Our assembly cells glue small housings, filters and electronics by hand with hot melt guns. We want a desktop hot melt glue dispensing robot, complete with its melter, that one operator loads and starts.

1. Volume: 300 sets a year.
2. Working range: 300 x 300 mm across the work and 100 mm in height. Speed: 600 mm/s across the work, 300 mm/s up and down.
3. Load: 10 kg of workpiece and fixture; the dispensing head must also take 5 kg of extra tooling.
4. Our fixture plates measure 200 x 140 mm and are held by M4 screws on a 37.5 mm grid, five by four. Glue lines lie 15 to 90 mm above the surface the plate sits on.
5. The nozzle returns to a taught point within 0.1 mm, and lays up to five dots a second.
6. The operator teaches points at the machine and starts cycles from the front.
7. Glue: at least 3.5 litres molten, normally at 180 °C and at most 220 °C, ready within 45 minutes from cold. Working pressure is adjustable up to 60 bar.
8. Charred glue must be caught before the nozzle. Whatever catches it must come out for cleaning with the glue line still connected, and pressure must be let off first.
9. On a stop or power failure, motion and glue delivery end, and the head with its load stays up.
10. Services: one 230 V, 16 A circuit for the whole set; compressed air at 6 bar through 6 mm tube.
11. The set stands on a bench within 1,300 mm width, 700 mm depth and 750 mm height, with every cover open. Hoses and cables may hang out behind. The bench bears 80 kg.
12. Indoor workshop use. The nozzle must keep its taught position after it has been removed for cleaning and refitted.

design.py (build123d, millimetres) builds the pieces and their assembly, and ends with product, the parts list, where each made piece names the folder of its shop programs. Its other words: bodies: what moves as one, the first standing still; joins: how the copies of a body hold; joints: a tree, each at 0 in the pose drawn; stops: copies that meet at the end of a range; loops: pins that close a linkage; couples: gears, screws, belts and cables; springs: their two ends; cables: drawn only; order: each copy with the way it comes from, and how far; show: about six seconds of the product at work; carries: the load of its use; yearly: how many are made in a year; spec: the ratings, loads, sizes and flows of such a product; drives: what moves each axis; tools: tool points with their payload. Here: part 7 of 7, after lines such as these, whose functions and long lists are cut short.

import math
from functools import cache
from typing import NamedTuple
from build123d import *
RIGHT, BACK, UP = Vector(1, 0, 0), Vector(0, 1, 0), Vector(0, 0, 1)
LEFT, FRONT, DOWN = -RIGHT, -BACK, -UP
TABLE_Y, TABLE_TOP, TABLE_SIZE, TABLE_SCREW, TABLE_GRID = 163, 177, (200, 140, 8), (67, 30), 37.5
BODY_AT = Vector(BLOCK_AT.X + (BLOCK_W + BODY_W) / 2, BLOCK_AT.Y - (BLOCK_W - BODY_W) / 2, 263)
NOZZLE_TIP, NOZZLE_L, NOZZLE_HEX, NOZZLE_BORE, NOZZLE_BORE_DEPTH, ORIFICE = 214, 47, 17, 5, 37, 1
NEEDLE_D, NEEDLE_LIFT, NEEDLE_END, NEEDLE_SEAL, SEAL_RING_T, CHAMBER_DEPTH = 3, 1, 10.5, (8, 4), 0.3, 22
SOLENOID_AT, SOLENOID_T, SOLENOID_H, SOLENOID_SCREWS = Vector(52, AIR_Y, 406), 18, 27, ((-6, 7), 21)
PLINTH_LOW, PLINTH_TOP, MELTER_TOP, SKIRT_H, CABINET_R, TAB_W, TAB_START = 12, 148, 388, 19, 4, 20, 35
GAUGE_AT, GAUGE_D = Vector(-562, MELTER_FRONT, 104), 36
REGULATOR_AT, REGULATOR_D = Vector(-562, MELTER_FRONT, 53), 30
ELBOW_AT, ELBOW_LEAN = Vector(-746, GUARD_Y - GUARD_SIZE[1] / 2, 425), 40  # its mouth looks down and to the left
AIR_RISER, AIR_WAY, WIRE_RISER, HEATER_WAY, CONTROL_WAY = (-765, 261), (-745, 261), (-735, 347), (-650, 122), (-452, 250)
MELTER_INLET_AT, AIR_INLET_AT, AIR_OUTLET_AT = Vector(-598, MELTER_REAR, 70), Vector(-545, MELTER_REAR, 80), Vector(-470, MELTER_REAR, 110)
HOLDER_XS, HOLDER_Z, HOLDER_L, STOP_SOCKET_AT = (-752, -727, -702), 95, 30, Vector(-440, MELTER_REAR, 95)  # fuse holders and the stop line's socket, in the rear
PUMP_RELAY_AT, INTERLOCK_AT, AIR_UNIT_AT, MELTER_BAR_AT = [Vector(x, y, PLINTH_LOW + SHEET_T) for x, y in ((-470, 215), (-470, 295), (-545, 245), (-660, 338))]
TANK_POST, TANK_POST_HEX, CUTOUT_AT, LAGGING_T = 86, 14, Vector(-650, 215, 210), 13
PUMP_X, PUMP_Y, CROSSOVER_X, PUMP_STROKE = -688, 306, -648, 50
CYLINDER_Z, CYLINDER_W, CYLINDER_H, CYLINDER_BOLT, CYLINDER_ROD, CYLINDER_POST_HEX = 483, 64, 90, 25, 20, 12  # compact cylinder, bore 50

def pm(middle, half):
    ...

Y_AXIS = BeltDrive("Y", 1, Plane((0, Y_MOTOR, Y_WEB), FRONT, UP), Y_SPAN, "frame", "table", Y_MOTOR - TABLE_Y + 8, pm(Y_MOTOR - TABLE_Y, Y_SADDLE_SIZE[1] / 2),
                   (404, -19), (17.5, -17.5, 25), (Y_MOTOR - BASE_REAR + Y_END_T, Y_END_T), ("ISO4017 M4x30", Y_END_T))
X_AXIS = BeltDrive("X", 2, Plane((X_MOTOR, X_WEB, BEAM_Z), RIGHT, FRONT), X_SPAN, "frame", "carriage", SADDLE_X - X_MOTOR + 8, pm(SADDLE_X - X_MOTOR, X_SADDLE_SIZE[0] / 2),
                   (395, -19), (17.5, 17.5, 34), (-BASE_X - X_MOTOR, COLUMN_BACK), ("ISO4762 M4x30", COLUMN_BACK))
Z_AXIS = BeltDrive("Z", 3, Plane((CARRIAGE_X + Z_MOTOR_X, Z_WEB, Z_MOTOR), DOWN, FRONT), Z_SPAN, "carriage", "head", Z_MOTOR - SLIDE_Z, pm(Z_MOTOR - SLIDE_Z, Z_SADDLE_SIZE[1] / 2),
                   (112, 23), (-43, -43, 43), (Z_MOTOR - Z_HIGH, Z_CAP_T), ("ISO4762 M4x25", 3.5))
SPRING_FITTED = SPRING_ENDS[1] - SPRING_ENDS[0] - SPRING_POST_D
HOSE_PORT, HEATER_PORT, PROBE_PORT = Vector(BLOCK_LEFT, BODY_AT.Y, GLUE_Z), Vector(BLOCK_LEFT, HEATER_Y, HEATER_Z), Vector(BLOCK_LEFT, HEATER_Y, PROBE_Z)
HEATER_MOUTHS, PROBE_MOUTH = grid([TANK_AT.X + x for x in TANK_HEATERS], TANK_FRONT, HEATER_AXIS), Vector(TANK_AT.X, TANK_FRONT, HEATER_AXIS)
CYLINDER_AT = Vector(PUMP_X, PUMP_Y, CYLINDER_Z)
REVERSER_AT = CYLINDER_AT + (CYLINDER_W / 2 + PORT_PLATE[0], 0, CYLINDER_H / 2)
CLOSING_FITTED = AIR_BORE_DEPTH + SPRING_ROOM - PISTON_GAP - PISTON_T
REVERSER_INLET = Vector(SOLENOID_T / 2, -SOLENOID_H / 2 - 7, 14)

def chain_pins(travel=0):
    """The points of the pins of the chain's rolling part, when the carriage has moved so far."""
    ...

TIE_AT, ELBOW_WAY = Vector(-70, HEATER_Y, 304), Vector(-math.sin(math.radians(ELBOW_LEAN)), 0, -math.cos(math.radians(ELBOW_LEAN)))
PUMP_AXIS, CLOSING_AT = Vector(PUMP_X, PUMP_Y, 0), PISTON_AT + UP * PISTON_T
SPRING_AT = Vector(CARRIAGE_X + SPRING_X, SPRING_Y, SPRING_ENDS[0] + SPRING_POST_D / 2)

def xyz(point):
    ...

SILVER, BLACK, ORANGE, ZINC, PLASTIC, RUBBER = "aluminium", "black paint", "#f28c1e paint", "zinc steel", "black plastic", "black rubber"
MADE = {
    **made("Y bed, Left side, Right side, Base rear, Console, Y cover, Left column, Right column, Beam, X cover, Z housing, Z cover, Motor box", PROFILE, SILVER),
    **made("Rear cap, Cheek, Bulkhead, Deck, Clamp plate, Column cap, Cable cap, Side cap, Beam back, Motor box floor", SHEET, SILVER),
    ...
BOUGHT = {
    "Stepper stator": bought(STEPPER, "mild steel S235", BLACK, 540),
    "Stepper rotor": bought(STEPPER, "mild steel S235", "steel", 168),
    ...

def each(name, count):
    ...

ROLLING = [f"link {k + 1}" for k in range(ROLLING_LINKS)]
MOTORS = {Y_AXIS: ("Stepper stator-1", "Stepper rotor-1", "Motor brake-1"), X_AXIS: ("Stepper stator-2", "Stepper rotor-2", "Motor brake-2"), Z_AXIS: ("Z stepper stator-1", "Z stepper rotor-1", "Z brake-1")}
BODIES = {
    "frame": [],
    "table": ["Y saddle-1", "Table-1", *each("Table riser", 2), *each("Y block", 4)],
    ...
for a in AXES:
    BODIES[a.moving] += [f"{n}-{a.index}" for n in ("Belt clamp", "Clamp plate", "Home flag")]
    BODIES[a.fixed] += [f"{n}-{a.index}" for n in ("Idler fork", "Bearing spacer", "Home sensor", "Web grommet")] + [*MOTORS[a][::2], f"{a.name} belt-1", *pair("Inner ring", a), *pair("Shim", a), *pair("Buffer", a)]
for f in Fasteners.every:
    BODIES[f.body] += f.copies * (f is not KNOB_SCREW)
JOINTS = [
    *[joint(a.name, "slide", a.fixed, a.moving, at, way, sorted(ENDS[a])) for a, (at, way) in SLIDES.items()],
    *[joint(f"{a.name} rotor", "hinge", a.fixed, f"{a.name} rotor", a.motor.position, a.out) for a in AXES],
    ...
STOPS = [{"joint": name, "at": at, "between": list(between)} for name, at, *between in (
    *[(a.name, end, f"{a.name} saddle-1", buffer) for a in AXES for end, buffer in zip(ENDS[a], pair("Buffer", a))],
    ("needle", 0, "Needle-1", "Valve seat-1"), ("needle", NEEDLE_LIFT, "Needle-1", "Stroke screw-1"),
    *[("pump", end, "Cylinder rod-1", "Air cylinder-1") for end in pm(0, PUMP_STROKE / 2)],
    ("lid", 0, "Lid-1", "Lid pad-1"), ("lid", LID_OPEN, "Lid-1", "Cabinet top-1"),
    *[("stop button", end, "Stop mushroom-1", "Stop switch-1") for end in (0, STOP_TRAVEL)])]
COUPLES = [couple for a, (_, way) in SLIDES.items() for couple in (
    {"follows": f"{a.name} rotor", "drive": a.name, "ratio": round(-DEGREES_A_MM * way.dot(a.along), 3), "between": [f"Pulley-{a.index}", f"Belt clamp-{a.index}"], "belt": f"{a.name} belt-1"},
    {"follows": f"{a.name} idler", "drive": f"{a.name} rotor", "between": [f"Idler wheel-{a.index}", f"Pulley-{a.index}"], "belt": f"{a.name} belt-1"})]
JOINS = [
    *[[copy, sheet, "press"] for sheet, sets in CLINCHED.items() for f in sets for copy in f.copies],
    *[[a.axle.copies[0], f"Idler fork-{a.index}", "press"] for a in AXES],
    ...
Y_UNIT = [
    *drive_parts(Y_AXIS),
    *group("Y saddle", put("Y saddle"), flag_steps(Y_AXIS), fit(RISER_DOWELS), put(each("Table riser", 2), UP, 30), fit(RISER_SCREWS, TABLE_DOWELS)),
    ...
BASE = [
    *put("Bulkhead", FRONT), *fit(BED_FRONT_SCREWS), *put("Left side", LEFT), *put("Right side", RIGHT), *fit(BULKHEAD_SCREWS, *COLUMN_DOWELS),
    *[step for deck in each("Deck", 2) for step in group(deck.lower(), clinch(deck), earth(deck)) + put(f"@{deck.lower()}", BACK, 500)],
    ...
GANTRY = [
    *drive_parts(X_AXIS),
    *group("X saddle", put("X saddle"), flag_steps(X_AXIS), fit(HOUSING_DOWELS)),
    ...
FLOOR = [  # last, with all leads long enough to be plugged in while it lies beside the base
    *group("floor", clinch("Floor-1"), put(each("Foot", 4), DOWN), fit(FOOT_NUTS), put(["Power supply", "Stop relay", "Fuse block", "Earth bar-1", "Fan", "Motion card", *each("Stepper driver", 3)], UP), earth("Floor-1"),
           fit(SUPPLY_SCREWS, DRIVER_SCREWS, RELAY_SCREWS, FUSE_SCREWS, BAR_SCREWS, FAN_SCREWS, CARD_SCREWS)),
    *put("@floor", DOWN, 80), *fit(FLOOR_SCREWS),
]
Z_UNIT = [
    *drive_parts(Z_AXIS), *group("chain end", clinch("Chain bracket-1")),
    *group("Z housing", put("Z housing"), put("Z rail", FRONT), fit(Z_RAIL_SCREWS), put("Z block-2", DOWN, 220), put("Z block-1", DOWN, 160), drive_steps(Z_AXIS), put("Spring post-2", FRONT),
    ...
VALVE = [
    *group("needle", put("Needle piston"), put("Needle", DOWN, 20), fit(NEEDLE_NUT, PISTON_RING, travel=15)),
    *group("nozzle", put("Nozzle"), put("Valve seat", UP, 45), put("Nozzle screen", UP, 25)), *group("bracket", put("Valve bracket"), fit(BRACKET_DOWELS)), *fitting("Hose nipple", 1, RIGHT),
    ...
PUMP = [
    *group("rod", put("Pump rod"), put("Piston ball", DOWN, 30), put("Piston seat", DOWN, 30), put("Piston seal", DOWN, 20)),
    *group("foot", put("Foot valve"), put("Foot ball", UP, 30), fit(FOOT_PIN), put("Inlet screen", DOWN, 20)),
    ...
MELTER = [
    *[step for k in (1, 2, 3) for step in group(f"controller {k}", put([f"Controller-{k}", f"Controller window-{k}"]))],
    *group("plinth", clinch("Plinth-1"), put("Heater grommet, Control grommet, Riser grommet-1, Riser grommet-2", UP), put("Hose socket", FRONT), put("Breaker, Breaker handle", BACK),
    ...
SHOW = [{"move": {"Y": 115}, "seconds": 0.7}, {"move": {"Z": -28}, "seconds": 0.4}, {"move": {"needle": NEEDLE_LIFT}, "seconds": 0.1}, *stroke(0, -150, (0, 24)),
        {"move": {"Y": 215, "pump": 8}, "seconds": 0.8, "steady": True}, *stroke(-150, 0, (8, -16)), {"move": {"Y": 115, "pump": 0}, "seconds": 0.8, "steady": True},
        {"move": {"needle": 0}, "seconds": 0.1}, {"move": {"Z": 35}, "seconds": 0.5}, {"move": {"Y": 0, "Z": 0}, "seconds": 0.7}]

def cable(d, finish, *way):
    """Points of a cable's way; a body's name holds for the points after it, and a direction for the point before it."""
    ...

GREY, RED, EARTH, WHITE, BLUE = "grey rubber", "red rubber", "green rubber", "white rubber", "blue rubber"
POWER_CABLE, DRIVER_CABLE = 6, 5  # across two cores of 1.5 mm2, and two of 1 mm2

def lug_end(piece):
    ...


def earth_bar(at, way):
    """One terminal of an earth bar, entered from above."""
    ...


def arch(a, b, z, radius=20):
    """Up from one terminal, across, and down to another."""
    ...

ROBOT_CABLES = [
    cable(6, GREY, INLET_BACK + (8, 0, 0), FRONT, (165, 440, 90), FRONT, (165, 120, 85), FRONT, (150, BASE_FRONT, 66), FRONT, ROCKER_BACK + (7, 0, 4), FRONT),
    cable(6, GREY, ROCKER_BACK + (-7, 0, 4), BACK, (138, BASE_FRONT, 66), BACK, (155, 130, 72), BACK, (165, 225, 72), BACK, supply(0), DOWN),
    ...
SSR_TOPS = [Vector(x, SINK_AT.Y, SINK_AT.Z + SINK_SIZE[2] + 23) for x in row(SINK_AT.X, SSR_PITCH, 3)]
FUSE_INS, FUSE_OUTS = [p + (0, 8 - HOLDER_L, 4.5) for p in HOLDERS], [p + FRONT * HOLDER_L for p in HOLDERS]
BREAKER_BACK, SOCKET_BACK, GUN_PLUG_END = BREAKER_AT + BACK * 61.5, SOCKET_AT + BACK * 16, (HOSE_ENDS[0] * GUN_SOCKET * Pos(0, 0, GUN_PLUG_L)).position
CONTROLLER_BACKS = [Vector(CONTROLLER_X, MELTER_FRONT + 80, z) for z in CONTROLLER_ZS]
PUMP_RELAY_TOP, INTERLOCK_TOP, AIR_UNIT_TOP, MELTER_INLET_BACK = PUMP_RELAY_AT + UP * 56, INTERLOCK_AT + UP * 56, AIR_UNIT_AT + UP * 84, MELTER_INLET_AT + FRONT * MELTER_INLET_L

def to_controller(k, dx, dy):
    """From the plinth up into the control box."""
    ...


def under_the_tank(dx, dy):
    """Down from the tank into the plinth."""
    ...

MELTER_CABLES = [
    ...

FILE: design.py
    cable(3, EARTH, MELTER_INLET_BACK + (0, 0, -10), FRONT, (-612, 318, 58), LEFT, (-630, 332, 48), earth_bar(MELTER_BAR_AT, 7), DOWN),
    cable(3, EARTH, lug_end("Plinth pan-1"), RIGHT, (-707.5, 340, 25.5), UP, (-697.5, 339, 35.5), RIGHT, earth_bar(MELTER_BAR_AT, 0), DOWN),
    cable(3, EARTH, earth_bar(MELTER_BAR_AT, 1), UP, (-684, 320, 70), (-700, 290, 84), (-728, 160, 90), SOCKET_BACK + (0, 0, 8), FRONT),
    cable(3, EARTH, lug_end("Plinth-1"), BACK, (-725, 255, 128), (-680, 318, 85), earth_bar(MELTER_BAR_AT, 2), DOWN),
    cable(3, EARTH, lug_end("Tank-1"), FRONT, (-680, 150, 180), *under_the_tank(-5, 1), (-664, 305, 104), earth_bar(MELTER_BAR_AT, 3), DOWN),
    cable(3, EARTH, lug_end("Cabinet top-1"), FRONT, (-512, 255, 360), DOWN, (-512, 215, 230), (-518, 145, 186), (-560, 120, 180), LEFT, (-625, 118, 178), *under_the_tank(4, -4), (-656, 305, 108), earth_bar(MELTER_BAR_AT, 4), DOWN),
    cable(3, EARTH, lug_end("Tank cabinet-1"), FRONT, (-510, 145, 176), (-560, 126, 174), LEFT, (-625, 122, 174), *under_the_tank(5, 1), (-648, 305, 112), earth_bar(MELTER_BAR_AT, 5), DOWN),
    cable(3, EARTH, lug_end("Control box-1"), BACK, (-436, 268, 168), (-448, 259, PLINTH_TOP + 8), DOWN, (-448, 259, PLINTH_TOP - 8), DOWN, (-500, 312, 108), LEFT, (-615, 322, 100), earth_bar(MELTER_BAR_AT, 6), DOWN),
    *[cable(4 if k else POWER_CABLE, RED, fuse, FRONT, (relay.X + 10, 272, 93 + 2 * k), relay + (12, -22, 0), DOWN) for k, (fuse, relay) in enumerate(zip([FUSE_OUTS[0], FUSE_OUTS[1] + (-2, 0, 0), FUSE_OUTS[1] + (2, 0, 0)], SSR_TOPS))],
    cable(POWER_CABLE, WHITE, CUTOUT_AT + DOWN * 14, DOWN, (-650, 191, 174), FRONT, (-650, 151, 174), FRONT, (HEATER_WAY[0], HEATER_WAY[1] + 5, PLINTH_TOP), DOWN, (-650, 152, 122), BACK,
          (-720, 215, 105), SSR_TOPS[0] + (-12, -22, 0), DOWN),
    *[cable(4, WHITE, p + FRONT * 5, FRONT, (p.X, 113, 210), DOWN, (p.X * 0.7 + 0.3 * CUTOUT_AT.X, 135, 192), CUTOUT_AT + (math.copysign(5, p.X - CUTOUT_AT.X), 0, -11)) for p in HEATER_MOUTHS],
    cable(3, GREY, PROBE_MOUTH + FRONT * 10, FRONT, (-650, 111, 205), DOWN, *under_the_tank(0, -3), (-560, 200, 128), *to_controller(0, -7, -4)),
    *[cable(4, WHITE, relay + (-12, -22, 0), UP, (relay.X - 20, 225, 100), (-722, 160, 80 - 6 * k), SOCKET_BACK + (6 * k - 3, 0, 0), FRONT) for k, relay in enumerate(SSR_TOPS[1:])],
    *[cable(3, GREY, SOCKET_BACK + (6 * k - 9, 0, -7), BACK, (-715, 180, 100 + 5 * k), (-600, 215, 112 + 4 * k), *to_controller(k, -7, 4 * k - 4)) for k in (1, 2)],
    *[cable(3, GREY, relay + (0, 22, 0), UP, (relay.X + 20, 295, 108 + 4 * k), (-540, 285, 110 + 4 * k), *to_controller(k, 0, 5 * k - 5)) for k, relay in enumerate(SSR_TOPS)],
    *[cable(4, RED, FUSE_OUTS[2] + (0, 0, 2 * k - 2), FRONT, (-670, 305, 90 + 4 * k), (-600, 285, 98 + 4 * k), (-530, 275, 102 + 4 * k), *to_controller(k, 7, 5 * k - 5)) for k in range(3)],
    cable(4, RED, INTERLOCK_TOP + (5, -8, 0), UP, (-462, 268, 100), *to_controller(0, 0, -10)[1:]),
    cable(4, RED, *arch(INTERLOCK_TOP + (-5, -8, 0), PUMP_RELAY_TOP + (-5, 8, 0), 90)),
    cable(3, RUBBER, STOP_SOCKET_AT + FRONT * 8, FRONT, (-452, 322, 95), INTERLOCK_TOP + (5, 8, 0), DOWN),
    *[cable(3, RED, upper + (-16, 0, -16), BACK, (upper + lower) / 2 + (-16, 20, 0), DOWN, lower + (-16, 0, 16), FRONT) for upper, lower in zip(CONTROLLER_BACKS, CONTROLLER_BACKS[1:])],
    cable(4, RED, *arch(PUMP_RELAY_TOP + (-5, -8, 0), AIR_UNIT_TOP, 118)),
    cable(6, GREY, PUMP_RELAY_TOP + (5, 0, 0), UP, (-500, 290, 132), (-600, 340, 128), (-700, WIRE_RISER[1], 122), (*WIRE_RISER, PLINTH_TOP - 3), UP, (*WIRE_RISER, MELTER_TOP + 60), UP,
          (-700, 348, 520), (-645, 340, 575), REVERSER_AT + (SOLENOID_T / 2, SOLENOID_H / 2 - 2, 58), FRONT),
    *[cable(2.5, GREY, CYLINDER_AT + (-CYLINDER_W / 2 - 4, 0, z), LEFT, (-738, 325, CYLINDER_Z + z - 15), (*WIRE_RISER, MELTER_TOP + 60), DOWN) for z in pm(CYLINDER_H / 2, PUMP_STROKE / 2)],
    cable(6, BLUE, AIR_INLET_AT + FRONT * 20, FRONT, (AIR_UNIT_AT.X, AIR_UNIT_AT.Y + 32, REGULATOR_AT.Z), FRONT),
    cable(6, BLUE, (AIR_UNIT_AT.X, AIR_UNIT_AT.Y - 32, REGULATOR_AT.Z), FRONT, (-508, 160, 53), FRONT, REGULATOR_AT + (32, 32, 0), LEFT),
    cable(6, BLUE, AIR_UNIT_AT + (21, 0, 40), RIGHT, (-497, 266, 66), (-480, 302, 100), AIR_OUTLET_AT + FRONT * 20, BACK),

    cable(4, BLUE, REGULATOR_AT + (0, 46.5, 0), BACK, (-562, 170, 78), UP, GAUGE_AT + BACK * 36, FRONT),
    cable(6, BLUE, REGULATOR_AT + (-32, 32, 0), LEFT, (-614, 157, 53), BACK, (-620, 205, 82), (-705, AIR_WAY[1], 108), LEFT, (*AIR_WAY, PLINTH_TOP), UP, (*AIR_RISER, 215), UP,
          (*AIR_RISER, MELTER_TOP - 1), UP, ELBOW_AT + FRONT * 7 + ELBOW_WAY * 14, -ELBOW_WAY),
    cable(6, BLUE, ELBOW_AT + BACK * 14, BACK, (ELBOW_AT.X, 320, 463), UP, *arch(Vector(ELBOW_AT.X, 320, 562), REVERSER_AT + REVERSER_INLET + UP * 20, 600, 38), REVERSER_AT + REVERSER_INLET, DOWN),
]
CABLES = ROBOT_CABLES + MELTER_CABLES

NOZZLE_AT = Vector(BODY_AT.X, BODY_AT.Y, NOZZLE_TIP)
product = {
    "name": "Desktop hot melt glue dispensing robot with melter",
    "yearly": 300,
    "pieces": {**MADE, **BOUGHT},
    "bodies": BODIES,
    "joins": JOINS,
    "joints": JOINTS,
    "stops": STOPS,
    "couples": COUPLES,
    "loops": [{"between": [ROLLING[-1], "carriage"], "at": xyz(chain_pins()[-1]), "axis": xyz(FRONT)}],
    "springs": [{"copy": "Z spring-1", "from": ["head", xyz(SPRING_AT)], "to": ["carriage", xyz(SPRING_AT + UP * SPRING_FITTED)]},
                {"copy": "Closing spring-1", "from": ["needle", xyz(CLOSING_AT)], "to": ["head", xyz(CLOSING_AT + UP * CLOSING_FITTED)]}],
    # On a pitch radius of 9.55: X and Y 1.2 N m at rest and 0.57 at 600 rpm; Z 1.65 N m at rest and 1.0 at 300 rpm, and each brake holds 209 N. Z's spring adds 9 to 27 N. The pump's cylinder: up and down at 5 bar.
    "drives": [*[{"joint": a.name, "by": list(MOTORS[a][:2]), "rated": 60, "peak": 125, "speed": 600, "brake": True} for a in (Y_AXIS, X_AXIS)],
               {"joint": "Z", "by": list(MOTORS[Z_AXIS][:2]), "rated": 104, "peak": 172, "speed": 300, "brake": True},
               {"joint": "pump", "by": ["Air cylinder-1", "Cylinder rod-1"], "rated": 825, "peak": 982, "speed": 50}],
    "tools": [{"on": "Nozzle-1", "at": xyz(NOZZLE_AT), "payload_kg": 5}, {"on": "Table-1", "at": [0, TABLE_Y, TABLE_TOP], "payload_kg": 10}],
    "carries": [{"on": ["Table-1"], "newtons": 100}],
    "cables": CABLES,
    "order": [*Y_UNIT, *BASE, *GANTRY, *Z_UNIT, *FLOOR, *VALVE, *PUMP, *MELTER],
    "show": SHOW,
    "spec": {"grams": 70000, "volts": 230, "watts": 2780, "hot": {copy: 180 for copy in ("Tank-1", "Heater block-1", "Valve heater-1", *each("Tank heater", 4))},
             "flows": [{"of": "hot melt glue", "bar": 60, "in": xyz(HOSE_PORT + LEFT * 12), "out": xyz(NOZZLE_AT + UP), "open": {"needle": NEEDLE_LIFT}, "shut": {"needle": 0}, "bore": 0.5}],
             "loads": [{"in": "Pump tube-1", "bar": 80}, {"in": "Manifold-1", "bar": 80}]},
}
